**Background**

Contractors who fit out flats still lay cement mortar on long, plain walls by hand. They, and the hire yards that supply them, need an automatic wall plastering machine. It is loaded with mixed mortar, lays and smooths one strip of wall, and is then rolled along to the next by its crew. We will sell it from a catalogue.

**Goals**

- Work in rooms with 2.8 m ceilings and coat the wall to within 100 mm of the ceiling.
- Cover a strip at least 600 mm wide in each pass.
- Lay a coat that can be set from 5 to 30 mm.
- Finish a strip, up and down, within 90 seconds.
- Carry 100 kg of mortar. As it is pressed on, the mortar pushes the machine back with 470 N.
- Works cost of about €3,000.

**Constraints**

- No holes or anchors in walls, floor or ceiling.
- With whatever reaches to the ceiling taken off, the machine must fit a 1200 x 800 mm pallet.
- Mass 220 kg without mortar.
- Supply: 380 V three-phase from a 16 A site socket. Motor rating 2.2 kW, which the hire yards already service.
- Wet, alkaline mortar, grit and splashed water every working day.
- Nothing may fall if the drive or the supply fails, and nothing may restart by itself. A stop must be in reach from the floor at all times. Electrical equipment to EN 60204-1.
- 300 machines a year. The maker is a steel fabricator, with no budget for moulds, press tools or casting patterns.

The designer's answer:

**What one strip demands**

The wall pushes back with 470 N at any height up to 2.7 m. I estimate 170 kg for everything that climbs. With 100 kg of mortar the lift carries 270 kg, or 2.65 kN. I rate it at 4 kN.

**Gripping the ceiling**

A free-standing mast comes first to mind. At 2.6 m, 470 N tips it with 1.22 kN m. With its mortar nearly used up, a 248 kg machine with its weight 0.4 m ahead of the rear wheels resists with 0.97 kN m, so it falls over. The mast is therefore wedged between floor and ceiling.

It is a ladder of two 60 x 70 x 2 mm steel posts at 490 mm centres. With 470 N at mid-height of a 2.6 m span, the two posts (361,000 mm⁴ each) bow 1.1 mm.

Two 32 mm hydraulic rams inside the posts lift the mast by up to 180 mm. Two screw jacks would have to be turned evenly by hand; one foot pump gives both rams the same pressure. The relief valve opens at 50 bar: 804 mm² x 5 MPa x 2 = 8 kN. At the rated 6 kN, less 3.05 kN for mast, carriage and mortar, 2.95 kN presses on the ceiling. At a friction of 0.3 that holds 0.88 kN against 470 N.

A valve in the pump holds the rams, so a burst hose would drop the mast from the ceiling. A load-holding valve at each ram would need a second hose to open it. Each ram instead has a hose-burst valve in its foot, which closes at 4 l/min, or 83 mm/s. The pump's release is throttled to 2 l/min for both rams, or 21 mm/s, so it still lowers the mast. When a hose bursts the grip is lost, but the machine can't fall over if the valves close within a few millimetres, which is to be tested. The head's front edge is 0.5 m ahead of the rear wheels, so leaning back lifts it against the ceiling, where (1.22 - 0.97) / 0.5 = 0.5 kN stops it. A slow leak doesn't close the valves. That stays a weakness: the crew must look for oil and for a gap above the head before each strip. For a leak during a strip, a pressure switch on the rams' oil line has to stop the lift at about 29 bar, where the grip only just holds 470 N.

**One motor, and it climbs**

A winch on the base would take the 46 kg gear motor off the carriage, but its ropes would run over the head and pull it down with twice the remaining load, 4.4 kN. Only 1.2 kN would then be left at the ceiling, which holds 0.36 kN of the 470 N. So the winch rides on the carriage and climbs two ropes hung from the head.

This also puts the motor beside the mortar belt. A second chain and a 24 V tooth clutch drive the belt on the way up, which saves a second gear motor. The cost aim decides this.

The 2.2 kW motor turns at 1420 r/min. A 43:1 cycloidal reducer and a 16 to 38 tooth chain bring that to 13.9 r/min. On a pitch diameter of 120 mm this lifts at 87 mm/s.

**What the drive train sees**

- Reducer: lift at 4 kN (240 N m) and belt at 50 N m, x 16/38, make 122 N m of its 250. The chains also pull its shaft sideways with 3.8 kN, which has to be checked against its maker's limit.
- Motor: 14.8 N m x 43 could give over 600 N m at the reducer. A friction limiter on the winch slips at 360 N m, which is 6 kN at the ropes and 4.7 kN in the chain.
- Winch shaft, of S355: at 360 N m its 30 mm journal sees 68 MPa in shear, and the chain's 4.7 kN, 25 mm from the bearing, adds 44 MPa in bending.
- Keys: 240 N m on a 30 mm journal is 16 kN over 28 x 3 mm, or 190 MPa. This sets the 4 kN rating.
- Ropes: 6 mm, breaking at 20 kN, each carrying 1.3 kN.

The motor's spring brake holds the load. If chain or reducer parts, a centrifugal catch on the shaft's other end locks above 24 r/min.

Four V rollers run on angle rails behind the posts and four flat rollers in front. The mortar lies about 0.39 m ahead of the ropes. Its 383 N m over 199 mm of roller spacing is about 1 kN a roller. Eccentric pins set the play.

**Bringing mortar to the wall**

A plain chute would need about 45 degrees for stiff mortar, and would rise 322 mm over the same run. A 558 mm belt carries it up at 26 degrees and rises only 160 mm. With 100 kg on it, slope and a sliding friction of 0.3 take 700 N. At a radius of about 53 mm that is 37 N m of the 50 N m rating, before the drag of skirts and scraper, which has to be measured and may take 13 N m at most.

Rubber skirts, a rear seal and a scraper keep mortar out of the rollers. A sliding board behind the belt is raised to hold the heap.

**A trowel with two working edges**

Going up, the trowel leans back 21 degrees and its lower edge lays the coat. Going down, it leans forward 3 degrees and its top edge smooths. Both edges must work in one plane. A pivot at mid-height would set them 36 mm apart. I put the pivot 37 mm above the lower edge, which brings them within 1.5 mm, the smoothing edge being the deeper.

A powered tilt would need an actuator and its controls. Two hand levers do the job instead. Raised, they lean on the posts and their cranks hold the trowel back. Near the top, wedges guide their rollers under the head, which presses the levers down. Between 1,960 and 2,050 mm of lift, gas springs push the trowel forward, and a slot in its left tail then locks it. With 470 N at the top edge, 211 mm above the pivot, the moment is 99 N m. The roller's force passes 98 mm from the pivot, so it carries 1 kN.

The plate is 676 mm wide, in 3 mm stainless steel 304 against wet mortar. Two vibrators sit behind it.

**Setting the coat**

Two M16 screws at the front of the base touch the wall and set its distance. Sliding cheeks close the trowel's ends. Drawn back, they stand 5 mm behind its smoothing edge, so beside a 30 mm coat they need 35 mm of travel to reach bare wall; 25 mm would do only up to 20 mm. The front screws of the trowel's arms are set back, 40 mm from the rear ones, to leave room for the slots.

**Making 300 a year**

Without moulds or press tools, the frame is sawn tube, welded, and the body is laser-cut and folded sheet. The two 6 mm chassis plates are cut and tapped alike. Rollers and shafts are turned, and seals are cut from rubber sheet. Mild steel near mortar is zinc coated or painted. Gear motor, clutch, limiter, catch, pump, rams, castors, bearings and controls are bought.

**Cables and hoses**

Hoses run from the pump through the cross beam to the rams. Two IP66 boxes sit behind the rear panel, one for contactors and relay board, one for switches and terminals. An orange trailing cable links the carriage, a floor pendant with stop and lowering button, and the switches on the head. The line contactor holds only after a button is pressed.

**Assembly and service**

The base is welded and painted, then takes castors, feet, pump, rams and stub posts. The carriage is built up from its left chassis plate. Gear motor, winch and conveyor rollers go in before the right plate closes it; guide rollers, belt, chains, covers, wiring and trowel follow. It is lowered over the stub posts. The ladder, with its head fitted, goes onto 60 mm spigots, and the ropes are hung last. The belt is laced, so it can be changed in place. The chassis is slotted so that the gear motor lifts out, but lid, chain covers, chains, outer sprockets and the right side plate with its trowel arm must come off first.

**Check against the brief**

The pressure switch asked for above and the brake release, side boards and sealed nose bearings asked for below are not yet in the model that follows. All must be in it before release.

- 2.8 m ceilings: met, 2,760 to 2,880 mm. The spigots need the lowest 60 mm.
- Within 100 mm of the ceiling: the trowel's top edge comes to 80 mm. Whether the tilting trowel fills the last 0.4 m of wall is to be tested.
- Strip width: the trowel spans 676 mm, but the mortar leaves the belt only 490 mm wide, between the cap strips at its nose. So 600 mm isn't shown; whether it spreads to both ends is to be tested.
- Coat of 5 to 30 mm: met. At 30 mm the screws use 51 mm of their 76 mm travel, and the cheeks reach bare wall up to 35 - 5 = 30 mm.
- 90 seconds: met, 2 x 2,134 mm at 87 mm/s is 49 s, plus a short pause.
- 100 kg of mortar: missed until the trough has side boards. The lift carries the load. Level with its sides the trough holds only about 9 litres; whether the rest stays heaped is to be tested. That is four fifths of a load, too much to trust to a heap: the trough needs side boards, their height to be worked out. Belt and levers leave them no room to slide down beside it, so they must stand on its sides, with upper parts that the ceiling can press down. A 30 mm strip takes 48 litres, slightly more than one load.
- 470 N: met if the ceiling gives the assumed friction of 0.3, which is to be tested.
- No anchors: met, the rams only wedge the mast.
- Pallet: met, 1,168 x 800 mm with cables stowed. The width has no margin, so the cheeks, held by two screws each, come off if they overhang.
- 220 kg: missed. Base 37, mast 41 and carriage 170 make an estimated 248 kg. Question to the buyer: may it weigh more, or is a lighter, dearer carriage wanted?
- Supply and motor: met, the 2.2 kW motor takes 5 A and the vibrators 0.3 A of 16 A.
- Mortar and splashes: sealed shaft and guide bearings, stainless trowel and IP66 boxes; to be tested. The nose roller's 6004 bearings are still open ones and must become 6004-2RS.
- Failure, restart, stops and EN 60204-1: provided for except at the brake and against a slow leak at the rams, to be tested, with a 125% load test and a hose opened under load. Lowering after a power cut is missed: the brake has no hand release, so the carriage stays up until power returns. It needs one worked from the floor, which sets the brake again when let go and lowers too slowly to trip the catch. How its pull reaches the floor from a carriage 2.1 m up, and what holds the speed, have to be worked out.
- 300 a year: no moulds, press tools or patterns are needed, but the hours of welding and assembly have yet to be set against the shop's capacity.
- Cost: not costed, so €3,000 stays open until parts and labour are priced. The shared motor, hand levers and foot pump serve it.

One weakness lies outside the targets. Under a 2.8 m ceiling the coat starts about 350 mm above the floor, and smoothing ends near 590 mm. The foot of the wall is finished by hand. Question to the buyer: will that do?

design.py (build123d, millimetres) builds the pieces and their assembly, and ends with product, the parts list, where each made piece names the folder of its shop programs. Its other words: bodies: what moves as one, the first standing still; joins: how the copies of a body hold; joints: a tree, each at 0 in the pose drawn; stops: copies that meet at the end of a range; couples: gears, screws, belts and cables; followers: pushed along until they touch; rolls: how it runs on the floor; springs: their two ends; cables: drawn only; order: each copy with the way it comes from, and how far; show: about six seconds of the product at work; along: threaded on before the wire is fixed; carries: the load of its use; yearly: how many are made in a year; spec: the ratings, loads, sizes and flows of such a product; drives: what moves each axis; tools: tool points with their payload. Part 1 of 5:

FILE: design.py
"""Twin-post automatic wall plastering machine.

x runs to the right as one faces the wall, y toward the wall, z up; the origin is on the floor between the posts."""
from math import asin, acos, atan2, cos, degrees, dist, pi, radians, sin, sqrt

from build123d import *


RIGHT, LEFT, FRONT, BACK, UP, DOWN = (1, 0, 0), (-1, 0, 0), (0, 1, 0), (0, -1, 0), (0, 0, 1), (0, 0, -1)
SIDES = (-1, 1)  # of each pair the left copy comes first
CLEAR = {3: 3.4, 4: 4.5, 5: 5.5, 6: 6.6, 8: 9, 10: 11, 12: 13, 16: 18}  # ISO 273 clearance holes
SETTING = 4  # travel of the slots that set chains and seals
CLINCH_HOLE, BUSH_D, BUSH_L, PIVOT_D = 8.7, 14, 20, 10

# Base
TUBE_R = 4
RAIL, RAIL_WALL, RAIL_X, RAIL_Z = 40, 2.5, 300, 160
BASE_REAR, BASE_FRONT, SIDE_RAIL_L = -455, 435, 215
BASE_TOP, BASE_UNDER = RAIL_Z + RAIL / 2, RAIL_Z - RAIL / 2
BEAM_Z = RAIL_Z - RAIL
FOOT_BLOCK_L, FOOT_IN, FOOT_M, FOOT_L, FOOT_LIFT = 30, 85, 16, 148, 20  # levelling feet
RAIL_ENDS = (BASE_REAR + RAIL + SIDE_RAIL_L, BASE_FRONT - RAIL - SIDE_RAIL_L)
FOOT_Y = (RAIL_ENDS[0] - FOOT_IN, RAIL_ENDS[1] + FOOT_IN)
BEAM_L = FOOT_Y[1] - FOOT_Y[0] - FOOT_BLOCK_L
CROSS_W, CROSS_L, CROSS_WALL, CROSS_Z, HOSE_HOLE = 80, 670, 3, BEAM_Z - RAIL, 25
CASTOR_X, CASTOR_Y, CASTOR_WHEEL, CASTOR_TRAIL = 265, (-395, 385), 100, 32
CASTOR_PLATE, CASTOR_BOLTS, CASTOR_TOP_T = (110, 90, 10), (72, 46), 4
CASTOR_H = BASE_UNDER - CASTOR_PLATE[2]
GAUGE_X, GAUGE_M, GAUGE_L, GAUGE_PLAIN, GAUGE_KNOB, GAUGE_TRAVEL = 295, 16, 160, 20, (30, 16), 76
SLEEVE_D, SLEEVE_L, SLEEVE_THREAD = 25, 80, 35
PUMP_X, PUMP_Y, PUMP_PLATE, PUMP_BOLTS = 55, -365, (150, 180, 6), (100, 100)  # pump under the rear rail
PUMP_TANK, PUMP_HEAD, PEDAL_PIVOT, PEDAL_SWING = (130, 130, 60), (36, 32), (-395, 238), 20
PUMP_Z = BASE_UNDER - PUMP_PLATE[2]

# Mast
POST_X, POST_W, POST_D, POST_WALL = 245, 60, 70, 2
SEAM_Z, POST_TOP, POST_HOLES, POST_HOLE_D, POST_HOLE_Y = 590, 2645, (890, 1910), 10, 12
V_LEG, V_WALL = 20, 3
V_HEIGHT = (V_LEG + V_WALL) / sqrt(2)
RUNG_H, RUNG_D, RUNG_WALL, RUNG_R, RUNG_Z = 50, 25, 2, 3, (715, 1665)
RUNG_L = 2 * POST_X - POST_W
SOCKET_L, VENT_D, VENT_IN = 150, 10, 20
SPIGOT_W, SPIGOT_D, SPIGOT_WALL, SPIGOT_R, SPIGOT_FIT, SPIGOT_LEAD = 50, 70, 6, 9, POST_D - 2 * POST_WALL - 0.8, 2  # stock tube, milled to enter a post
SEAT, SEAT_Z = (70, 76, 15), CROSS_Z + RAIL / 2
RAM_Z = SEAT_Z + SEAT[2]
GUIDE_W, GUIDE_D, GUIDE_WALL, GUIDE_R, GUIDE_L, STUB_FOOT, STUB_RAIL_FOOT = 50, 60, 3, 6, 340, RAM_Z + 6, 150
SLIDE_PAD_D, SLIDE_PAD_STEM, SLIDE_PAD_DOWN, SLIDE_PAD_T = 25, 10, 18, (POST_D - GUIDE_D) / 2 - POST_WALL - 0.05  # a stub post slides on these pads
GIB_M, GIB_L, GIB_Z, WELD_NUT = 12, 25, STUB_FOOT + 15, (10, 19)  # brass screws at its foot take out the play and set the mast plumb
FOOT_STOP, FOOT_STOP_TOP = (60, 20, 45), 170  # ends the descent when the mast is jacked up
JACK_STROKE, RAM_M, RAM_PIN_D, RAM_PIN_Z = 180, 14, 12, 470
SPIGOT_IN, SPIGOT_OUT, SEAM_SCREW_UP, SEAM_SCREW_Y = 100, 60, 30, 16  # the ladder is lifted on with its head fitted, under a ceiling of 2760 to 2880
SPIGOT_PLAY = (POST_W - SPIGOT_W) / 2 - POST_WALL  # a spigot lies against the wall that it is screwed to
WEDGE_H, WEDGE_OUT, WEDGE_T, WEDGE_X = 70, 45, 8, POST_X + 21
HEAD_H, HEAD_WALL, PAD_REAR, PAD_FRONT, PAD_RUBBER, PAD_OVERHANG = 50, 2.5, -200, 70, 5, 20
HEAD_Z = POST_TOP + HEAD_H / 2
BOOM_X, BOOM_D, BOOM_WALL, BOOM_HOLE, BOOM_FRONT, BOOM_REAR, HOOK_Z = -160, 22, 2.5, 22.25, 35, -465, 1805
LUG, ANCHOR_X, ANCHOR_M, ANCHOR_DROP, ANCHOR_CASE = (44, 108, 12), 187, 16, 75, (26, 28, 60)  # rope anchors with slack-rope switches
LUG_Z = POST_TOP - LUG[2]
STRIKER, STRIKER_HOLES = (40, 12, 50), (12, 36)
LIFT_STROKE = 2160
SWITCH, SWITCH_HEAD, SWITCH_HOLES, SWITCH_ARM, SWITCH_ROLLER = (30, 30, 55), 20, (20, 8), 70, 18  # EN 50047, with a roller lever
SWITCH_REST, SWITCH_FULL, LOW_SWITCH_ANGLE = 40, 78, 77  # it switches at 55 degrees, and its lever gives way while the brake stops the carriage
TOP_SWITCH_X, TOP_SWITCHES, HANGER, HANGER_X, HANGER_HOLES_UP = -50, ((-20, 0), (20, 16)), (135, 72, 6), -27, 10  # the higher switch backs up the lower
JUNCTION, JUNCTION_AT, JUNCTION_HOLES = (34, 60, 30), (-65, 39), ((-22, -22), (22, -22))

# Carriage shell
HALF, TOP, BOTTOM, REAR, NOSE, NOSE_LOW, CHIN = 325, 430, 220, BASE_REAR, 515, 385, 375
SIDE_T, SHEET, SKIRT_DEPTH, SKIRT_END, LIP = 3, 2, 60, -128, 20
SIDE_IN, DECK = HALF - SIDE_T, TOP - SHEET
LEDGE, LEDGE_END, LEDGE_X, RELIEF = 35, 285, 306, 4
LID_FRONT, TONGUE_HALF, TONGUE_FRONT, ROPE_SLOT_X, ROPE_SLOT_W = -90, 200, -22, 165, 16
LID_SCREW_Y, WIPER_SCREW_Y, REST_Y = -108, (10, 75), -60
WIPER_T, WIPER_IN, WIPER_REAR, WIPER_FRONT = 6, 226, -88, 95
LEG_Y, LEG_TABS, LEG_D = (-425, 310), ((REAR + SHEET + 2 * SIDE_T + RELIEF, -353), (275, 345)), 20
PANEL_SCREW_Z, PANEL_FLANGE, NOTCH_W, NOTCH_TOP = (245, 345), 50, 70, 315
PEG_X, PEG_Y, PEG_D, PEG_H, PEG_GROOVES, PEG_GROOVE, PEG_THREAD = 298, -422, 40, 60, (15, 30, 45), (2, 1), 18
STOP_AT, START_AT, FEED_AT, GLANDS_AT, EARTH_AT = (221, 344), (175, 338), (175, 300), ((215, 298), (256, 298)), (-158, 268)
BUTTON_HOLE, GLAND_M = 22.5, 16  # IEC 60947-5-1 mounting hole
GUARD_R, GUARD_DEPTH, GUARD_CORNERS, TAB_OUT, TAB_W = 48, 45, ((-286, 313), (214, 212), (214, 313)), 18, 22
GUARD_SCREWS = ((GUARD_CORNERS[0][0] - GUARD_R - TAB_OUT, GUARD_CORNERS[0][1]), (100, GUARD_CORNERS[2][1] + GUARD_R + TAB_OUT), (GUARD_CORNERS[1][0] + GUARD_R + TAB_OUT, 245))
SIDE_SCREWS = (*GUARD_SCREWS, (332, 244))
GUARD_LUG_AT, GUARD_NUT = (GUARD_CORNERS[0][0], GUARD_CORNERS[0][1] + GUARD_R + TAB_OUT), (10.5, 12.7, 5.5)  # its fourth screw goes into a clinch nut: hole, body, height

# Chassis and guide rollers
CHASSIS_IN, CHASSIS_T = 282, 6
CHASSIS_OUT = CHASSIS_IN + CHASSIS_T
CHASSIS_REAR, CHASSIS_LOW, CHASSIS_KEEL, CHASSIS_NOSE, CHASSIS_HIGH, CHASSIS_STEP = -372, 208, 172, 526, 482, 292
SPACER_D, SPACER_L, MOTOR_SLOT, CHASSIS_EARTH_AT = 18, SIDE_IN - CHASSIS_OUT, 50, (-352, 270)
CHASSIS_WINDOW, CHASSIS_WINDOW_AT, CHASSIS_NOSE_BACK = (70, 140), (18, 294), (8, 35)
WHEEL_D, WHEEL_W, FLAT_WHEEL_W, WHEEL_GROOVE, WHEEL_ROOT, WHEEL_RELIEF, WHEEL_LEVELS, WHEEL_PLAY = 60, 24, 48, 9, 2, 30, (195, 394), 0.1
WHEEL_BEARING, MAIN_BEARING, NOSE_BEARING = (15, 35, 16), (30, 55, 13), (20, 42, 12)  # 3202, 6006, 6004
V_WHEEL_Y = -(POST_D / 2 + V_HEIGHT + WHEEL_D / 2 - WHEEL_GROOVE + WHEEL_PLAY)
FLAT_WHEEL_Y = POST_D / 2 + WHEEL_D / 2 + WHEEL_PLAY
WHEEL_SINK, CIRCLIP, SEAT_GRIP = 3.5, (37, 1.6), 0.02  # DIN 472 groove; what a roller's bore is under its bearing (N7)
PIN_M, PIN_SHANK, PIN_AF, PIN_STEP_D, PIN_THROW, PIN_CLIP = 12, 22, 22, 20, 1, (14.3, 1.1)  # DIN 471 groove
PIN_COLLAR = CHASSIS_IN - POST_X - WHEEL_W / 2 - 1
PIN_SEAT = CHASSIS_IN - POST_X + WHEEL_W / 2 - WHEEL_SINK - WHEEL_BEARING[2]
PIN_END = PIN_SEAT + WHEEL_BEARING[2] + 4

# Lift drive
MOTOR_AT, MOTOR_HEIGHT, MOTOR_RPM, REDUCER_RATIO, OUTPUT_D = (-286, 315), 100, 1420, 43, 28
FLANGE_D, FLANGE_PCD, FLANGE_X, FLANGE_T = 196, 165, 75, 12
MOTOR_BOLTS = [(x, s * 50) for x in (-70, 170, 245) for s in SIDES]
BED_W, BED_T, BED_LIP, BED_EAR, BED_SCREW_Y, BED_SCREW_UP = 160, 5, 30, 45, 45, 28
BED_TOP = MOTOR_AT[1] - MOTOR_HEIGHT
WINCH_AT, DRUM_D, DRUM_WALL, DRUM_L, DRUM_FLANGE_D, DISC_T, DISC_X = (-121, 300), 114, 4, 110, 146, 6, 256
ROPE_D, ROPE_X, ROPE_CLAMP_R, ROPE_CLAMP, ROPE_GROOVE, ROPE_NOTCH = 6, 219, 36, (28, 22, 9), 8, 50
ROPE_Y = WINCH_AT[0] + (DRUM_D + ROPE_D) / 2
SHAFT_D, SHAFT_SHOULDER, SHAFT_LEFT, SHAFT_RIGHT, SHAFT_THREAD, SHAFT_SEAT, SHAFT_END = 35, 279.5, -294, 360, 18, 30.015, 29.98  # m5 and g7
WINCH_LEFT, WINCH_RIGHT = -320, 344.5
KEY, KEY_X, LEFT_KEY_X, KEY_DEPTH, HUB_KEYWAY = (8, 7, 36), 317, -299, 4, 3.3  # DIN 6885 A
HOUSING_D, HOUSING_T, HOUSING_SPIGOT, HOUSING_IN, HOUSING_BORE, HOUSING_PCD, HOUSING_PLAY = 92, 9, 66, 8, 46, 78, 0.03
PITCH, CHAIN_ROLLER, CHAIN_INNER, PINION_TEETH, WHEEL_TEETH = 12.7, 8.5, 7.8, 16, 38  # ISO 606 08B-1
CHAIN_X, CHAIN_WHEEL_T, CHAIN_WHEEL_PCD, PINION_HUB = (311, 353), 6, 70, (44, 20)
SPROCKET_T, HUB_D = 7.2, 52
LIMITER_D, LIMITER_BUSH, LIMITER_X = 88, 58, (301, 345)  # it slips at 360 N m: 6 kN at the ropes, 4.7 kN in the chain, 150 N m at the reducer
CATCH_D, CATCH_T, CATCH_BODY, CATCH_PCD = 140, 6, (100, 30), 120  # a safety catch on the winch shaft holds the carriage if the drive parts
SHOE_AT, SHOE_SCREWS, SHOE_TRAVEL = (40, 300), 40, 40  # chain tensioner, on the slack run of the conveyor chain
TRAY_T, TRAY_Y, TRAY_Z, TRAY_END, TRAY_EAR, TRAY_SCREWS = 1.5, (-342, -25), 210, 180, (-225, -100, 30), ((-205, 230), (-120, 230))
COVER_EAR, COVER_SCREWS, COVER_NOTCH = (-200, 335), ((-328, 350), (-240, 376)), (18, 28)
CLUTCH_D, CLUTCH_ARM, CLUTCH_ARM_H, CLUTCH_BUSH = 90, 58, 19, (38, 24)

# Conveyor
DRIVE_AT, NOSE_AT, ROLLER_D, ROLLER_WALL, BELT_W, BELT_T = (173, 268), (495, 428), 102, 2, 558, 4
LAGGING_T = 3  # rubber on the drive roller
BELT_SLOPE = degrees(atan2(NOSE_AT[1] - DRIVE_AT[1], NOSE_AT[0] - DRIVE_AT[0]))
BELT_SPAN, BELT_R = dist(DRIVE_AT, NOSE_AT), ROLLER_D / 2 + BELT_T
CAP_T, CAP_X, CAP_BORE, AXLE_D, AXLE_END, TAKE_UP, RING_D, RING_WALL = 16, 276, 34, 25, 306, (12, 8), 25, 2
BLOCK_W, BLOCK_H, BLOCK_L = 16, 20, 12  # the belt tensioner
TENSION_X = CHASSIS_OUT + BLOCK_W / 2
PAN_L, PAN_LIP, PAN_EAR, PAN_SCREWS, PAN_SCREW_DOWN, PAN_UP = 240, 26, 38, 85, 24, ROLLER_D / 2 - 0.5  # belt bed
BULKHEAD_Y, BULKHEAD_LOW, BULKHEAD_TOP, BULKHEAD_EAR, BULKHEAD_SCREW_Y, BULKHEAD_SCREW_Z = 110, 240, 440, (33, 335, 425), 129, (355, 410)
SEAL_LOW, SEAL_T, SEAL_SCREW_Z, SEAL_PRESS, STRIP_L, STRIP_SCREW_X, CLAMP_BAR = 256, 5, 312, 0.3, BELT_W - 10, (-220, 0, 220), (540, 16, 3)
BOARD_HALF, BOARD_LEG, BOARD_LUG, BOARD_FLANGE, BOARD_TRAVEL, BOARD_GAP = 265, 30, 10, 28, 170, 3.6
TRACK, TRACK_X, TRACK_REBATE, TRACK_SCREW_X, TRACK_HOLES = (24, 12, BULKHEAD_TOP - BULKHEAD_LOW), 255, (10.3, BOARD_GAP + SHEET + 0.2), 271, (10, 100, 190)
BRAKE_STRIP = (2 * TRACK_X - 10, 5, 5)
TIE_AT, TIE_D, END_THREAD = (212, 410), 14, 20
SKIRT_T, SKIRT_TIP_Z, SKIRT_SCREWS, SKIRT_BAR, SKIRT_BAR_Y = 10, 284, ((165, 410), (280, 410), (350, 452)), (150, 26), 223
CAP_STRIP, CAP_STRIP_AT, CAP_STRIP_SCREWS, CAP_STRIP_HOLES = (45, 130, 32), (430, CHASSIS_HIGH + 6), (60, 20), (46, 12)  # over the chassis's nose
SCRAPER_ALONG, SCRAPER_OFF, SCRAPER_BAR, BLADE_T, BLADE_PRESS = 204, 34, 20, 5, 1.5

# Levers and trowel
LEVER_AT, LEVER_X, LEVER_L, LEVER_D, LEVER_WALL, LEVER_HUB, LEVER_HUB_L = (315, 465), 302, 465, 22, 2.5, 30, 24
TIP_BAR, TIP_IN, TIP_WHEEL_D, TIP_WHEEL_W, TIP_WHEEL_BORE = 25, 277, 36, 15.5, 10.1
LEVER_SWING = degrees(acos((LEVER_AT[0] + POST_D / 2 + TIP_WHEEL_D / 2) / LEVER_L))
LEVER_FOOT, LEVER_PEAK = 14, 26  # between these the cam tilts the trowel; above, it stays cocked, and under 4 degrees it is locked forward
CRANK_L, CRANK_ANGLE, CRANK_R, CAM_WHEEL_D, CAM_WHEEL_W, SENSOR_AT, SENSOR_HOLES = 150, -50, 14, 22, 13, (322, 410), 26
CAM_PIN_SHANK, CAM_PIN_L, CAM_PIN_CLIP, CAM_PIN_GROOVE = 8, 16, CAM_WHEEL_W + 0.4, (8, 1.05)  # DIN 6799 groove
DISC_SPRING, DISC_SPRINGS, DISC_STACK = (20, 10.2, 1.1), 6, 8  # DIN 2093 A 20, 9.3 free: 1 kN, and 4.8 N m of friction on a lever
PIVOT_AT, TROWEL_TILT, TROWEL_COCKED = (602, 275), -3, 21
COCKED = TROWEL_COCKED - TROWEL_TILT
TROWEL_HALF, TROWEL_H, TROWEL_T, TROWEL_LIP, TROWEL_FACE, TROWEL_UNDER = 338, 256, 3, 18, 24, 37
TROWEL_BACK, TROWEL_BEND_R, CHANNEL_BEND_R = TROWEL_FACE - TROWEL_T, 4, 9
RIB_X, RIB_T, GAS_ARM, BOSS_D, BOSS_L = 313, 6, 193, 24, 24
CAM_PLAY, RAMP_PLAY, CAM_RELIEF, CAM_VALLEY, CAM_BACK, CAM_FINGER = 0.35, 0.8, 0.5, 56, -250, (-184, 105)
CHANNEL_W, CHANNEL_H, CHANNEL_T, CHANNEL_Z, VIBRATOR_X, VIBRATOR_BOLTS = 110, 30, 6, 71, 150, (40, 62)
GAS_X, GAS_EYE_W, GAS_SLEEVE_L = 323, 9.5, 12  # the rear eye swings on a sleeve, which passes the disc springs' force to the lever
ARM_T, ARM_SCREWS, ARM_LEG, ARM_TIP_R, ARM_SHOULDER = 15, ((438, 402), (478, 402)), (523, 545), 15, 25
ARM_SEAT, ARM_THREAD = ARM_SHOULDER - ARM_T - SIDE_T + 2, 28  # in an arm's spacer
STOP_ARM, STOP_L, STOP_GAP, STOP_LUG = 128, 80, 2, 62
CHEEK_OUT, CHEEK_FRONT, CHEEK_RETURN, CHEEK_Z, CHEEK_SCREWS, CHEEK_SLOT, CHEEK_REAR = 400, 632, 40, (245, 490), ((584, 275), (530, 403)), 35, (555, 510)  # drawn back, a cheek clears the last strip by 5

# Electrics behind the rear panel
PANEL_IN = REAR + SHEET
MAIN_BOX, BUTTON_BOX = (-136, 350, 280, 140, 68), (200, 340, 150, 160, 75)  # centre x, centre z, width, height, depth
BOX_T, BOX_LID, BOX_FLANGE, BOX_STUD_OUT, BOX_STUD_IN, BOX_POST, BOX_FLOOR = 3, 12, 14, 8, 20, 10, 8
WALL_GLAND_M, WALL_GLAND_OUT, WALL_GLAND_L, WALL_GLANDS_Z = 25, 30, 26, (388, 350, 312)
LINK_HOLES, POWER_HOLES, SIGNAL_HOLES = ((0, 5, 8), (0, -5, 8)), ((-2, -5, 8), (-2, 5, 7), (6, 0, 3)), ((-4, -4, 5), (4, -4, 4), (-4, 4, 4), (4, 4, 4))  # y, z and diameter of each cable
# Places in a box are seen from its lid.
PLATE, PLATE_SCREWS, PLATE_LIFT, PLATE_EARTH_AT = (272, 132, 1.5), (260, 94), 6.5, (-121, 19)
PLATE_TOP = PLATE_LIFT + PLATE[2]
CONTACTOR, CONTACTOR_FOOT, CONTACTOR_HOLES = (45, 38, 56), (45, 58), ((-16, -24), (16, 24))
CONTACTORS_AT, OVERLOAD_AT = ((-42, 37), (8, 37), (55, 37), (102, 37)), (-89, 37)  # down, up, line, vibrators
SUPPLY, SUPPLY_AT, SUPPLY_HOLES = (99, 66, 30), (76, -32), ((-54, 0), (54, 0))
TERMINALS, TERMINALS_AT, TERMINAL_HOLES = (46, 38, 30), (-15, 52), ((-28, 0), (28, 0))
MONITOR, MONITOR_AT, MONITOR_HOLES = (18, 66, 58), (58, -22), ((0, -38), (0, 38))
PCB, PCB_AT, PCB_HOLES, PCB_LIFT, PCB_HEADER_Y = (140, 72, 1.6), (-55, -30), (130, 62), 8, 29
HEADERS = {"J1": (64, -18), "J2": (-40, -PCB_HEADER_Y), "J3": (-6, -PCB_HEADER_Y), "J4": (33, -PCB_HEADER_Y), "J5": (29, PCB_HEADER_Y), "J6": (-11, PCB_HEADER_Y), "J7": (-33, PCB_HEADER_Y)}
PILOT, EARTH_LUG_T, EARTH_WASHER_T = 2.7, 0.8, 0.7
PENDANT, PENDANT_AT = (120, 64, 50), (190, -570)  # stop and lowering button within reach while the carriage is aloft
CLIPS_AT, CLIP_REACH, CLIP_R = ((315, 252), (375, 245)), 11, 4.6


def at(x, y, z, way=UP, spin=0):
    """A place whose own z points along way; if that is level, its own y points up."""
    across = Vector(RIGHT) if way in (UP, DOWN) else Vector(UP).cross(Vector(way))
    return Location(Plane((x, y, z), x_dir=across, z_dir=way)) * Rot(0, 0, spin)


def side(s, x, yz, spin=0, inward=False):
    """A place x out from the middle on side s, pointing outward or inward."""
    return at(s * x, *yz, (-s if inward else s, 0, 0), spin)


def turned(point, angle, origin=(0, 0)):
    """A point turned by angle and then moved to origin."""
    c, s = cos(radians(angle)), sin(radians(angle))
    return origin[0] + point[0] * c - point[1] * s, origin[1] + point[0] * s + point[1] * c


def on_belt(along, off):
    """A point along the line of the two rollers, and off above it."""
    return turned((along, off), BELT_SLOPE, DRIVE_AT)


def corners(dx, dy):
    return [(a * dx / 2, b * dy / 2) for a in SIDES for b in SIDES]


def circle_of(count, pcd, start=90):
    return [turned((pcd / 2, 0), start + 360 * k / count) for k in range(count)]


def pitch_radius(teeth):
    return PITCH / 2 / sin(pi / teeth)


def chain_run(wheel_at):
    """The rollers of a chain from a pinion on the motor to a chain wheel, and the angle of a gap of that wheel."""
    small, large, span = pitch_radius(PINION_TEETH), pitch_radius(WHEEL_TEETH), dist(MOTOR_AT, wheel_at)
    line, lean = degrees(atan2(wheel_at[1] - MOTOR_AT[1], wheel_at[0] - MOTOR_AT[0])), degrees(asin((large - small) / span))
    upper, lower = line + 90 + lean, line - 90 - lean
    on_small, on_large = PINION_TEETH * (180 - 2 * lean) / 360, WHEEL_TEETH * (180 + 2 * lean) / 360
    links = round(on_small + on_large + 2 * sqrt(span**2 - (large - small) ** 2) / PITCH)
    straight = (links - on_small - on_large) / 2
    first = -upper * PINION_TEETH / 360 % 1
    rollers = []
    for u in (first + k for k in range(links)):
        if u < on_small:
            rollers.append(turned((small, 0), upper + u * 360 / PINION_TEETH, MOTOR_AT))
        elif on_small + straight <= u < links - straight:
            gap = lower + (u - on_small - straight) * 360 / WHEEL_TEETH
            rollers.append(turned((large, 0), gap, wheel_at))
        else:
            angle, share = (lower, (u - on_small) / straight) if u < on_small + straight else (upper, (links - u) / straight)
            a, b = turned((small, 0), angle, MOTOR_AT), turned((large, 0), angle, wheel_at)
            rollers.append((a[0] + (b[0] - a[0]) * share, a[1] + (b[1] - a[1]) * share))
    return rollers, gap


CAM_WHEEL_AT = turned((CRANK_L, 0), CRANK_ANGLE, LEVER_AT)
TIP_AT = (LEVER_AT[0] - LEVER_L, LEVER_AT[1])
GAS_EYE = turned((0, GAS_ARM), TROWEL_TILT, PIVOT_AT)
GAS_L, GAS_SLOPE = dist(LEVER_AT, GAS_EYE), degrees(atan2(GAS_EYE[1] - LEVER_AT[1], GAS_EYE[0] - LEVER_AT[0]))
SCRAPER_AT = on_belt(SCRAPER_ALONG, -BELT_R - SCRAPER_OFF)
PAN_SCREWS_AT = [on_belt(BELT_SPAN / 2 + s * PAN_SCREWS, PAN_UP - PAN_SCREW_DOWN) for s in SIDES]
BULKHEAD_SCREWS_AT = [(BULKHEAD_SCREW_Y, z) for z in BULKHEAD_SCREW_Z]
BED_SCREWS_AT = [(MOTOR_AT[0] + s * BED_SCREW_Y, BED_TOP - BED_T + BED_SCREW_UP) for s in (-1, 0, 1)]
HOUSING_SCREWS_AT = [(y + u, z + v) for y, z in (WINCH_AT, DRIVE_AT) for u, v in circle_of(3, HOUSING_PCD)]
WHEELS_AT = [(y, z) for y in (V_WHEEL_Y, FLAT_WHEEL_Y) for z in WHEEL_LEVELS]
CLUTCH_SCREW_AT = (DRIVE_AT[0] - CLUTCH_ARM, DRIVE_AT[1])
CAP_STRIP_SCREWS_AT = [(CAP_STRIP_AT[0] + s * CAP_STRIP_SCREWS[0] / 2, CAP_STRIP_AT[1] - CAP_STRIP_SCREWS[1]) for s in SIDES]
CATCH_SCREWS_AT = [(WINCH_AT[0] + u, WINCH_AT[1] + v) for u, v in circle_of(4, CATCH_PCD, 45)]
SHOE_SCREWS_AT = [(SHOE_AT[0] + s * SHOE_SCREWS / 2, SHOE_AT[1]) for s in SIDES]


def switch_reach(angle):
    """From the foot of a limit switch's body down to what its roller touches."""
    return SWITCH_HEAD / 2 + SWITCH_ARM * cos(radians(angle)) + SWITCH_ROLLER / 2


LOW_SWITCH_AT = (-42, FOOT_STOP_TOP + switch_reach(LOW_SWITCH_ANGLE))
LOW_SWITCH_SCREWS = [(LOW_SWITCH_AT[0] + s * SWITCH_HOLES[0] / 2, LOW_SWITCH_AT[1] + SWITCH_HOLES[1]) for s in SIDES]
SENSOR_SCREWS = [(SENSOR_AT[0] + s * SENSOR_HOLES / 2, SENSOR_AT[1]) for s in SIDES]
STRIKER_Z = DECK + WIPER_T + LIFT_STROKE
TOP_SWITCH_Z = TOP + LIFT_STROKE + switch_reach(SWITCH_FULL)
ON_END = (Align.CENTER, Align.CENTER, Align.MIN)
HANGING = (Align.CENTER, Align.CENTER, Align.MAX)


def on_stop_line(back, off=0):
    """A point on the stop screw's axis, back from the cocked trowel."""
    return turned((TROWEL_BACK - back, STOP_ARM + off), TROWEL_COCKED, PIVOT_AT)


def cam_point(lever, tilt, crank=CRANK_L):
    """Where a crank's roller lies on the trowel, with the lever raised and the trowel tilted so far."""
    y, z = turned((crank, 0), CRANK_ANGLE - lever, LEVER_AT)
    return turned((y - PIVOT_AT[0], z - PIVOT_AT[1]), -tilt)


def on_ramp(share, crank=CRANK_L):
    return cam_point(LEVER_FOOT + share * (LEVER_PEAK - LEVER_FOOT), TROWEL_TILT + share * COCKED, crank)


# ---------------------------------------------------------------- sketches

def tube_section(w, h, wall, r=TUBE_R):
    with BuildSketch() as section:
        RectangleRounded(w, h, r)
        RectangleRounded(w - 2 * wall, h - 2 * wall, r - wall, mode=Mode.SUBTRACT)
    return section.sketch


def ring_section(outside, inside):
    with BuildSketch() as section:
        Circle(outside / 2)
        Circle(inside / 2, mode=Mode.SUBTRACT)
    return section.sketch


def half_section(*points):
    """A turned profile from (radius, z) points."""
    with BuildSketch(Plane.XZ) as section:
        Polygon(*points, align=None)
    return section.sketch


def flange_section(corner, out, up, t, leg, radius=None):
    """A square bend, of inside radius t if none is given, and its leg. The sheet runs along out to the outside corner, then turns along up."""
    r = t + (radius or t)
    with BuildSketch(Plane(corner, x_dir=out, z_dir=Vector(out).cross(Vector(up)))) as section:
        with BuildLine():
            RadiusArc((-r, 0), (0, r), -r)
            Polyline((0, r), (0, leg), (-t, leg), (-t, r))
            RadiusArc((-t, r), (-r, t), r - t)
            Line((-r, t), (-r, 0))
        make_face()
    return section.sketch


def loop_outline(a, ra, b, rb):
    """The outline round two circles."""
    line, lean = degrees(atan2(b[1] - a[1], b[0] - a[0])), degrees(asin((rb - ra) / dist(a, b)))
    upper, lower = line + 90 + lean, line - 90 - lean
    with BuildSketch() as outline:
        with BuildLine():
            ThreePointArc(*[turned((ra, 0), angle, a) for angle in (upper, line + 180, lower)])
            Line(turned((ra, 0), lower, a), turned((rb, 0), lower, b))
            ThreePointArc(*[turned((rb, 0), angle, b) for angle in (lower, line, upper)])
            Line(turned((rb, 0), upper, b), turned((ra, 0), upper, a))
        make_face()
    return outline.sketch


def sprocket_outline(teeth):
    """Roller seats, with flanks struck from the next seat."""
    r, seat, step = pitch_radius(teeth), CHAIN_ROLLER / 2 + 0.15, 360 / teeth
    flank, chord, height = PITCH - seat, r * cos(pi / teeth), 4.5
    land = sqrt(flank**2 - height**2) - PITCH / 2
    with BuildSketch() as outline:
        with BuildLine():
            for k in range(teeth):
                root, tip, tip_end, root_end = [turned(p, (k + 0.5) * step) for p in ((chord, seat - PITCH / 2), (chord + height, -land), (chord + height, land), (chord, PITCH / 2 - seat))]
                RadiusArc(root, tip, -flank)
                Line(tip, tip_end)
                RadiusArc(tip_end, root_end, -flank)
                ThreePointArc(root_end, turned((r - seat, 0), (k + 1) * step), turned(root, step))
        make_face()
    return outline.sketch


def keyed_bore(d):
    with BuildSketch() as bore:
        Circle(d / 2)
        Rectangle(d / 2 + HUB_KEYWAY, KEY[0], align=(Align.MIN, Align.CENTER))
    return bore.sketch


def guard_outline(r):
    with BuildSketch() as outline:
        Polygon(*GUARD_CORNERS, align=None)
        offset(amount=r)
    return outline.sketch


# ---------------------------------------------------------------- base

def make_end_rail():
    with BuildPart() as rail:
        extrude(tube_section(RAIL, RAIL, RAIL_WALL), 2 * RAIL_X + RAIL)
    return rail.part


def make_side_rail():
    with BuildPart() as rail:
        extrude(tube_section(RAIL, RAIL, RAIL_WALL), SIDE_RAIL_L)
        with Locations(at(0, -RAIL / 2, FOOT_IN, BACK)):
            Hole(CLEAR[FOOT_M] / 2, 2 * RAIL_WALL)  # room for the foot's stud
    return rail.part


def make_centre_beam():
    with BuildPart() as beam:
        extrude(tube_section(RAIL, RAIL, RAIL_WALL), BEAM_L)
    return beam.part


def make_cross_beam():
    with BuildPart() as beam:
        extrude(tube_section(CROSS_W, RAIL, CROSS_WALL), CROSS_L)
        with Locations(*[at(0, RAIL / 2, CROSS_L / 2 + s * POST_X, FRONT) for s in SIDES]):
            Hole(HOSE_HOLE / 2)  # the rams are tightened and their hoses fitted from below
        with Locations(at(-CROSS_W / 2, 0, CROSS_L / 2 + PUMP_X, LEFT)):
            Hole(HOSE_HOLE / 2, 2 * CROSS_WALL)
    return beam.part


def make_foot_block():
    with BuildPart() as block:
        Box(RAIL, RAIL, FOOT_BLOCK_L)
        with Locations(Plane.XZ):
            Hole(FOOT_M / 2)
    return block.part


def make_castor_plate():
    with BuildPart() as plate:
        with BuildSketch():
            RectangleRounded(*CASTOR_PLATE[:2], 5)
        extrude(amount=CASTOR_PLATE[2])
        with Locations(*corners(*CASTOR_BOLTS)):
            Hole(8 / 2)
    return plate.part


def make_jack_seat():
    with BuildPart() as seat:
        with BuildSketch():
            RectangleRounded(*SEAT[:2], 4)
        extrude(amount=SEAT[2])
        Hole(RAM_M / 2)
    return seat.part


def make_guide_tube():
    with BuildPart() as guide:
        extrude(tube_section(GUIDE_W, GUIDE_D, GUIDE_WALL, GUIDE_R), GUIDE_L)
        with Locations(*[at(0, 0, GUIDE_L - SLIDE_PAD_DOWN, way) for way in (RIGHT, FRONT)]):
            Hole(SLIDE_PAD_STEM / 2)
    return guide.part


def make_slide_pad():
    r, stem = SLIDE_PAD_D / 2, SLIDE_PAD_STEM / 2 + 0.04
    with BuildPart() as pad:
        revolve(half_section((0, -GUIDE_WALL), (stem - 0.5, -GUIDE_WALL), (stem, 0.5 - GUIDE_WALL), (stem, 0), (r, 0), (r, SLIDE_PAD_T - 1), (r - 1, SLIDE_PAD_T), (0, SLIDE_PAD_T)), Axis.Z)
    return pad.part


def make_pump_plate():
    with BuildPart() as plate:
        with BuildSketch():
            RectangleRounded(*PUMP_PLATE[:2], 6)
            with Locations((0, PEDAL_PIVOT[0] - PUMP_Y - PUMP_HEAD[1] / 2 - 2)):
                RectangleRounded(PUMP_HEAD[0] + 4, PUMP_PLATE[1], 5, align=(Align.CENTER, Align.MIN), mode=Mode.SUBTRACT)
        extrude(amount=PUMP_PLATE[2])
        with Locations((0, 15)), Locations(*corners(*PUMP_BOLTS)):
            Hole(CLEAR[8] / 2)
    return plate.part


def make_thickness_sleeve():
    with BuildPart() as sleeve:
        Cylinder(SLEEVE_D / 2, SLEEVE_L, align=ON_END)
        Hole(GAUGE_M / 2)
        Cylinder(GAUGE_M / 2 + 0.5, SLEEVE_L - SLEEVE_THREAD, align=ON_END, mode=Mode.SUBTRACT)
    return sleeve.part


def make_thickness_screw():
    r, (knob_d, knob_l) = GAUGE_M / 2, GAUGE_KNOB
    with BuildPart() as screw:
        revolve(half_section((0, -GAUGE_L), (r - 1.5, -GAUGE_L), (r, 1.5 - GAUGE_L), (r, 0), (knob_d / 2, 0), (knob_d / 2, knob_l), (0, knob_l)), Axis.Z)
        fillet(screw.edges().sort_by(Axis.Z)[-1], 6)
    return screw.part


# ---------------------------------------------------------------- mast

def make_stub_post():
    with BuildPart() as post:
        extrude(tube_section(POST_W, POST_D, POST_WALL), SEAM_Z - STUB_FOOT)
        with Locations(at(0, 0, RAM_PIN_Z - STUB_FOOT, RIGHT)):
            Hole(RAM_PIN_D / 2)
        with Locations(at(0, 0, SEAM_Z - STUB_FOOT - SPIGOT_IN / 2, RIGHT)):
            Hole(POST_HOLE_D / 2)  # plug welds
        with Locations(*[at(0, 0, GIB_Z - STUB_FOOT, way) for way in (RIGHT, FRONT)]):
            Hole(CLEAR[GIB_M] / 2)
    return post.part


def make_foot_stop():
    with BuildPart() as stop:
        Box(*FOOT_STOP, align=ON_END)
    return stop.part


def make_post():
    """Both side walls are drilled alike, so that it serves left and right."""
    with BuildPart() as post:
        extrude(tube_section(POST_W, POST_D, POST_WALL), POST_TOP - SEAM_Z)
        with Locations(*[at(0, POST_HOLE_Y, z - SEAM_Z, RIGHT) for z in POST_HOLES]):
            Hole(POST_HOLE_D / 2)
        with Locations(*[at(0, s * SEAM_SCREW_Y, SEAM_SCREW_UP, RIGHT) for s in SIDES]):
            Hole(CLEAR[6] / 2)
        with Locations(*[at(0, 0, STRIKER_Z + up - SEAM_Z, RIGHT) for up in STRIKER_HOLES]):
            Hole(CLEAR[6] / 2)
    return post.part


def v_rail(length):
    with BuildPart() as rail:
        with BuildSketch():
            Polygon((0, 0), (V_LEG, 0), (V_LEG, V_WALL), (V_WALL, V_WALL), (V_WALL, V_LEG), (0, V_LEG), align=None)
        extrude(amount=length)
    return rail.part


def make_stub_v_rail():
    return v_rail(SEAM_Z - STUB_RAIL_FOOT)


def make_v_rail():
    return v_rail(POST_TOP - WEDGE_H - SEAM_Z)


def spigot(length, end):
    """Front and back are milled to fit a post, with a lead-in at the end that enters it."""
    face = SPIGOT_FIT / 2
    with BuildPart() as tube:
        extrude(tube_section(SPIGOT_W, SPIGOT_D, SPIGOT_WALL, SPIGOT_R), length)
        with BuildSketch(Plane.YZ) as outline:
            Rectangle(2 * face, length, align=(Align.CENTER, Align.MIN))
            chamfer([v for v in outline.vertices() if abs(v.Y - end) < 1], SPIGOT_LEAD)
        extrude(amount=SPIGOT_W, both=True, mode=Mode.INTERSECT)
    return tube.part


def make_spigot():
    with BuildPart() as tube:
        add(spigot(SPIGOT_IN + SPIGOT_OUT, SPIGOT_IN + SPIGOT_OUT))
        with Locations(*[at(0, s * SEAM_SCREW_Y, SPIGOT_IN + SEAM_SCREW_UP, RIGHT) for s in SIDES]):
            Hole(6 / 2)
    return tube.part


def make_rung():
    with BuildPart() as rung:
        extrude(tube_section(RUNG_D, RUNG_H, RUNG_WALL, RUNG_R), RUNG_L)
        with Locations(*[at(0, -RUNG_H / 2, z, BACK) for z in (VENT_IN, RUNG_L - VENT_IN)]):
            Hole(VENT_D / 2, 2 * RUNG_WALL)  # vents for galvanising
    return rung.part


def make_rung_socket():
    with BuildPart() as socket:
        extrude(tube_section(RAIL, RAIL, RAIL_WALL), SOCKET_L)
    return socket.part


def make_trip_wedge():
    with BuildPart() as wedge:
        with BuildSketch(Plane.YZ):
            Polygon((0, 0), (0, WEDGE_H), (-WEDGE_OUT, WEDGE_H), (-WEDGE_OUT, WEDGE_H - 8), (-2, 0), align=None)
        extrude(amount=WEDGE_T / 2, both=True)
    return wedge.part


def make_striker():
    with BuildPart() as striker:
        Box(*STRIKER, align=ON_END)
        with Locations(*[at(0, 0, up, BACK) for up in STRIKER_HOLES]):
            Hole(CLEAR[6] / 2)
    return striker.part


def make_head_pad():
    with BuildPart() as pad:
        extrude(tube_section(POST_W, HEAD_H, HEAD_WALL), PAD_FRONT - PAD_REAR)
    return pad.part


def make_head_beam():
    with BuildPart() as beam:
        extrude(tube_section(HEAD_H, HEAD_H, HEAD_WALL), RUNG_L)
        with Locations(at(0, 0, RUNG_L / 2 + BOOM_X, RIGHT)):
            Hole(BOOM_HOLE / 2)
    return beam.part


def make_head_spigot():
    with BuildPart() as tube:
        add(spigot(SPIGOT_IN, 0))
        with Locations(*[at(0, 0, STRIKER_Z + up - POST_TOP + SPIGOT_IN, RIGHT) for up in STRIKER_HOLES]):
            Hole(6 / 2)
    return tube.part


def make_ceiling_rubber():
    with BuildPart() as rubber:
        with BuildSketch():
            RectangleRounded(POST_W - 2 * TUBE_R, PAD_FRONT - PAD_REAR + PAD_OVERHANG, 4)
        extrude(amount=PAD_RUBBER)
    return rubber.part


def make_cable_boom():
    with BuildPart() as boom:
        extrude(ring_section(BOOM_D, BOOM_D - 2 * BOOM_WALL), BOOM_FRONT - BOOM_REAR)
    return boom.part


def make_rope_lug():
    with BuildPart() as lug:
        with BuildSketch() as outline:
            Rectangle(*LUG[:2], align=(Align.CENTER, Align.MAX))
            fillet(outline.vertices().group_by(Axis.Y)[0], 12)
        extrude(amount=LUG[2])
        with Locations((0, ROPE_Y - HEAD_H / 2)):
            Hole(CLEAR[ANCHOR_M] / 2)
    return lug.part


def make_switch_hanger():
    with BuildPart() as hanger:
        with BuildSketch():
            with Locations((HANGER_X, SWITCH_HOLES[1] - HANGER_HOLES_UP)):
                RectangleRounded(*HANGER[:2], 4, align=(Align.CENTER, Align.MIN))
        extrude(amount=-HANGER[2])
        with Locations(*TOP_SWITCHES), Locations(*[(s * SWITCH_HOLES[0] / 2, SWITCH_HOLES[1]) for s in SIDES]):
            Hole(4 / 2)
        with Locations(JUNCTION_AT), Locations(*JUNCTION_HOLES):
            Hole(4 / 2)
    return hanger.part


# ---------------------------------------------------------------- chassis

def make_chassis_plate():
    """Left and right are cut and tapped alike."""
    keel = (V_WHEEL_Y - 25, FLAT_WHEEL_Y + 25)
    with BuildPart() as plate:
        with BuildSketch(Plane.YZ) as outline:
            Polygon((CHASSIS_REAR, CHASSIS_LOW), (keel[0] - 30, CHASSIS_LOW), (keel[0], CHASSIS_KEEL), (keel[1], CHASSIS_KEEL), (keel[1] + 30, CHASSIS_LOW),
                    (CHIN - 15, CHASSIS_LOW), (CHASSIS_NOSE, NOSE_LOW + 10), (CHASSIS_NOSE, CHASSIS_HIGH - CHASSIS_NOSE_BACK[1]),
                    (CHASSIS_NOSE - CHASSIS_NOSE_BACK[0], CHASSIS_HIGH), (CHASSIS_STEP, CHASSIS_HIGH), (CHASSIS_STEP, DECK), (LID_FRONT - 10, DECK), (CHASSIS_REAR, TOP - SKIRT_DEPTH - 5), align=None)
            fillet(outline.vertices(), 8)
            with Locations((NOSE_AT[0] + (TAKE_UP[1] - TAKE_UP[0]) / 2, NOSE_AT[1])):
                SlotCenterToCenter(sum(TAKE_UP), NOSE_BEARING[0] + 0.3, mode=Mode.SUBTRACT)
            with Locations((MOTOR_AT[0], DECK)):
                SlotCenterToCenter(2 * (DECK - MOTOR_AT[1]), MOTOR_SLOT, rotation=90, mode=Mode.SUBTRACT)  # the gear motor lifts out
            with Locations(CHASSIS_WINDOW_AT):
                RectangleRounded(*CHASSIS_WINDOW, 20, mode=Mode.SUBTRACT)
            with Locations(*BULKHEAD_SCREWS_AT):
                SlotCenterToCenter(SETTING, CLEAR[6], mode=Mode.SUBTRACT)
            for d, places in ((HOUSING_SPIGOT + 0.3, (WINCH_AT, DRIVE_AT)), (PIN_M + 0.3, [(y, z + PIN_THROW) for y, z in WHEELS_AT]),
                              (CLEAR[8], (*BED_SCREWS_AT, TIE_AT, SCRAPER_AT)), (CLEAR[6], PAN_SCREWS_AT), (8, (LEVER_AT, *CATCH_SCREWS_AT)),
                              (6, (*HOUSING_SCREWS_AT, *SKIRT_SCREWS, *TRAY_SCREWS, *COVER_SCREWS, *CAP_STRIP_SCREWS_AT, CLUTCH_SCREW_AT, CHASSIS_EARTH_AT)),
                              (4, (*LOW_SWITCH_SCREWS, *SENSOR_SCREWS, *CLIPS_AT))):
                with Locations(*places):
                    Circle(d / 2, mode=Mode.SUBTRACT)
        extrude(amount=CHASSIS_T / 2, both=True)
    return plate.part


def make_side_spacer():
    with BuildPart() as spacer:
        Cylinder(SPACER_D / 2, SPACER_L, align=ON_END)
        with Locations((0, 0, SPACER_L)):
            Hole(8 / 2, END_THREAD)
    return spacer.part


def make_arm_spacer():
    """Reamed after welding for the shoulder of an arm's screw, which locates the trowel's pivot."""
    with BuildPart() as spacer:
        Cylinder(SPACER_D / 2, SPACER_L, align=ON_END)
        with Locations((0, 0, SPACER_L)):
            CounterBoreHole(8 / 2, PIVOT_D / 2, ARM_SEAT, ARM_THREAD)
    return spacer.part


def make_screw_block():
    with BuildPart() as block:
        Box(BLOCK_W, BLOCK_H, BLOCK_L, align=HANGING)
        Hole(CLEAR[8] / 2)
    return block.part


def make_motor_bed():
    t = BED_T
    with BuildPart() as bed:
        Box(2 * CHASSIS_IN - 4 * t, BED_W - 4 * t, t, align=HANGING)
        for s in SIDES:
            extrude(flange_section((0, s * BED_W / 2, 0), (0, s, 0), DOWN, t, BED_LIP), CHASSIS_IN - 3 * t, both=True)
            extrude(flange_section((s * CHASSIS_IN, 0, -t), (s, 0, 0), UP, t, BED_EAR), BED_W / 2 - 2 * t, both=True)
        with BuildSketch():
            with Locations(*MOTOR_BOLTS):
                SlotCenterToCenter(SETTING, CLEAR[10], rotation=90)
        extrude(amount=-t, mode=Mode.SUBTRACT)
        with Locations(*[at(0, y - MOTOR_AT[0], z - BED_TOP, RIGHT) for y, z in BED_SCREWS_AT]):
            Hole(CLEAR[8] / 2)
    return bed.part


def make_guide_pin():
    """The bearing seat stands off the shank's axis; turning the pin sets the roller against the post."""
    seat, (groove_d, groove_w) = WHEEL_BEARING[0] / 2 - 0.005, PIN_CLIP
    with BuildPart() as pin:
        revolve(half_section((0, -PIN_SHANK), (PIN_M / 2 - 1.2, -PIN_SHANK), (PIN_M / 2, 1.2 - PIN_SHANK), (PIN_M / 2, 0), (0, 0)), Axis.Z)
        with BuildSketch():
            RegularPolygon(PIN_AF / 2, 6, major_radius=False)
        extrude(amount=PIN_COLLAR)
        with Locations((PIN_THROW, 0, PIN_COLLAR)):
            Cylinder(PIN_STEP_D / 2 - 0.5, PIN_SEAT - PIN_COLLAR, align=ON_END)
            Cylinder(seat, PIN_END - PIN_COLLAR, align=ON_END)
        chamfer(pin.edges().sort_by(Axis.Z)[-1], 0.5)
        with BuildSketch(Plane((PIN_THROW, 0, PIN_SEAT + WHEEL_BEARING[2]))):
            Circle(seat + 1)
            Circle(groove_d / 2, mode=Mode.SUBTRACT)
        extrude(amount=groove_w, mode=Mode.SUBTRACT)
    return pin.part


def guide_roller_bore():
    r, depth, groove, lip = (WHEEL_BEARING[1] - SEAT_GRIP) / 2, WHEEL_SINK + WHEEL_BEARING[2], CIRCLIP[0] / 2, WHEEL_SINK - CIRCLIP[1]
    return (WHEEL_RELIEF / 2, depth), (r, depth), (r, WHEEL_SINK), (groove, WHEEL_SINK), (groove, lip), (r, lip), (r, 0.5), (r + 0.5, 0)


def make_flat_roller():
    """As wide as the post's flat, so that it bears beside the corners."""
    r, low, high, bore = WHEEL_D / 2, (WHEEL_W - FLAT_WHEEL_W) / 2, (WHEEL_W + FLAT_WHEEL_W) / 2, guide_roller_bore()
    with BuildPart() as roller:
        revolve(half_section((r - 1, low), (r, low + 1), (r, high - 1), (r - 1, high), (WHEEL_RELIEF / 2, high), *bore, (bore[-1][0], low)), Axis.Z)
    return roller.part


def make_v_roller():
    r, middle, root = WHEEL_D / 2, WHEEL_W / 2, WHEEL_ROOT / 2
    flank, floor = r - WHEEL_GROOVE + root, r - WHEEL_GROOVE - root
    with BuildPart() as roller:
        revolve(half_section((r - 1, 0), (r, 1), (r, middle - WHEEL_GROOVE), (flank, middle - root), (floor, middle - root), (floor, middle + root), (flank, middle + root),
                             (r, middle + WHEEL_GROOVE), (r, WHEEL_W - 1), (r - 1, WHEEL_W), (WHEEL_RELIEF / 2, WHEEL_W), *guide_roller_bore()), Axis.Z)
    return roller.part


# ---------------------------------------------------------------- winch and conveyor

def shaft(left_end, right, keys):
    """On the right a bearing slides over the end and is pressed on its seat."""
    r, seat, end, seat_end = SHAFT_D / 2, SHAFT_SEAT / 2, SHAFT_END / 2, SHAFT_SHOULDER + MAIN_BEARING[2]
    journal, left = left_end[0] / 2, left_end[1]
    with BuildPart() as bar:
        revolve(half_section((0, left), (journal - 1, left), (journal, left + 1), (journal, -SHAFT_SHOULDER), (r, -SHAFT_SHOULDER), (r, SHAFT_SHOULDER),
                             (seat, SHAFT_SHOULDER), (seat, seat_end), (end, seat_end + 2), (end, right - 1), (end - 1, right), (0, right)), Axis.Z)
        with BuildSketch(Plane.YZ.offset(MAIN_BEARING[0] / 2 - KEY_DEPTH)):
            with Locations(*[(0, x) for x in keys]):
                SlotOverall(KEY[2], KEY[0], rotation=90)
        extrude(amount=KEY_DEPTH, mode=Mode.SUBTRACT)
        with Locations((0, 0, right)):
            Hole(8 / 2, SHAFT_THREAD)
    return bar.part


def make_shaft():
    """For the belt's drive roller."""
    return shaft((SHAFT_SEAT, SHAFT_LEFT), SHAFT_RIGHT, [KEY_X])


def make_winch_shaft():
    """Its left end runs in the safety catch."""
    return shaft((SHAFT_END, WINCH_LEFT), WINCH_RIGHT, [KEY_X, LEFT_KEY_X])


def make_bearing_housing():
    r, spigot, seat, depth = HOUSING_D / 2, HOUSING_SPIGOT / 2, (MAIN_BEARING[1] + HOUSING_PLAY) / 2, MAIN_BEARING[2] - HOUSING_IN
    with BuildPart() as housing:
        revolve(half_section((seat + 0.5, -HOUSING_IN), (spigot - 1, -HOUSING_IN), (spigot, 1 - HOUSING_IN), (spigot, 0), (r, 0), (r, HOUSING_T - 1), (r - 1, HOUSING_T),
                             (HOUSING_BORE / 2, HOUSING_T), (HOUSING_BORE / 2, depth), (seat, depth), (seat, 0.5 - HOUSING_IN)), Axis.Z)
        with Locations(*circle_of(3, HOUSING_PCD)):
            Hole(CLEAR[6] / 2)
    return housing.part


def make_winch_drum():
    with BuildPart() as drum:
        extrude(ring_section(DRUM_D, DRUM_D - 2 * DRUM_WALL), DRUM_L)
    return drum.part


def make_drum_flange():
    with BuildPart() as flange:
        extrude(ring_section(DRUM_FLANGE_D, SHAFT_D + 0.3), DISC_T)
        with Locations((ROPE_CLAMP_R, 0)):
            Hole(6 / 2)
        with BuildSketch():
            with PolarLocations(DRUM_FLANGE_D / 2, 2, -ROPE_NOTCH, 2 * ROPE_NOTCH, endpoint=True):
                SlotOverall(DRUM_FLANGE_D - DRUM_D + 4, 2 * ROPE_D)  # the rope's end passes to its clamp
        extrude(amount=DISC_T, mode=Mode.SUBTRACT)
    return flange.part

def make_chain_wheel():
    with BuildPart() as wheel:
        extrude(sprocket_outline(WHEEL_TEETH), CHAIN_WHEEL_T)
        Hole(HUB_D / 2 + 0.1)
        with Locations(*circle_of(4, CHAIN_WHEEL_PCD)):
            Hole(CLEAR[6] / 2)
    return wheel.part


def make_chain_tray():
    """Shuts the gap under the winch chain; x = 0 on the chassis plate."""
    t, (rear, front), (ear_rear, ear_front, ear) = TRAY_T, TRAY_Y, TRAY_EAR
    left, right = 2 * t, SPACER_L - 1
    with BuildPart() as tray:
        with Locations((left, rear + 2 * t, TRAY_Z)):
            Box(right - left, front - rear - 4 * t, t, align=Align.MIN)
        for y, way in ((rear, BACK), (front, FRONT)):
            extrude(flange_section(((left + right) / 2, y, TRAY_Z), way, UP, t, TRAY_END), (right - left) / 2, both=True)
        extrude(flange_section((0, (ear_rear + ear_front) / 2, TRAY_Z), LEFT, UP, t, ear), (ear_front - ear_rear) / 2, both=True)
        with Locations(*[at(0, y, z, RIGHT) for y, z in TRAY_SCREWS]):
            Hole(CLEAR[6] / 2)
    return tray.part


def make_chain_cover():
    """Lies on the tray's ends and shuts the motor's slot, so that no finger reaches the winch chain."""
    t, (rear, front), (ear_front, ear_low), top = TRAY_T, TRAY_Y, COVER_EAR, TRAY_Z + TRAY_END + TRAY_T
    with BuildPart() as cover:
        with BuildSketch(Plane.XY.offset(top)):
            with Locations((2 * t, rear)):
                Rectangle(SPACER_L - 1 - 2 * t, front - rear, align=Align.MIN)
            with Locations((0, V_WHEEL_Y)):
                Rectangle(*COVER_NOTCH, align=(Align.MIN, Align.CENTER), mode=Mode.SUBTRACT)  # round the guide nut
        extrude(amount=-t)
        extrude(flange_section((0, (rear + ear_front) / 2, top), LEFT, DOWN, t, top - ear_low), (ear_front - rear) / 2, both=True)
        with Locations(*[at(0, y, z, RIGHT) for y, z in COVER_SCREWS]):
            Hole(CLEAR[6] / 2)
    return cover.part


def make_roller_tube():
    with BuildPart() as tube:
        extrude(ring_section(ROLLER_D, ROLLER_D - 2 * ROLLER_WALL), BELT_W / 2, both=True)
    return tube.part


def make_drive_tube():
    with BuildPart() as tube:
        extrude(ring_section(ROLLER_D - 2 * LAGGING_T, ROLLER_D - 2 * (LAGGING_T + ROLLER_WALL)), BELT_W / 2, both=True)
    return tube.part


def make_roller_disc():
    with BuildPart() as disc:
        extrude(ring_section(ROLLER_D - 2 * (LAGGING_T + ROLLER_WALL) - 0.4, SHAFT_D + 0.3), DISC_T)
        with Locations((30, 0)):
            Hole(3.5)  # vent for welding
    return disc.part
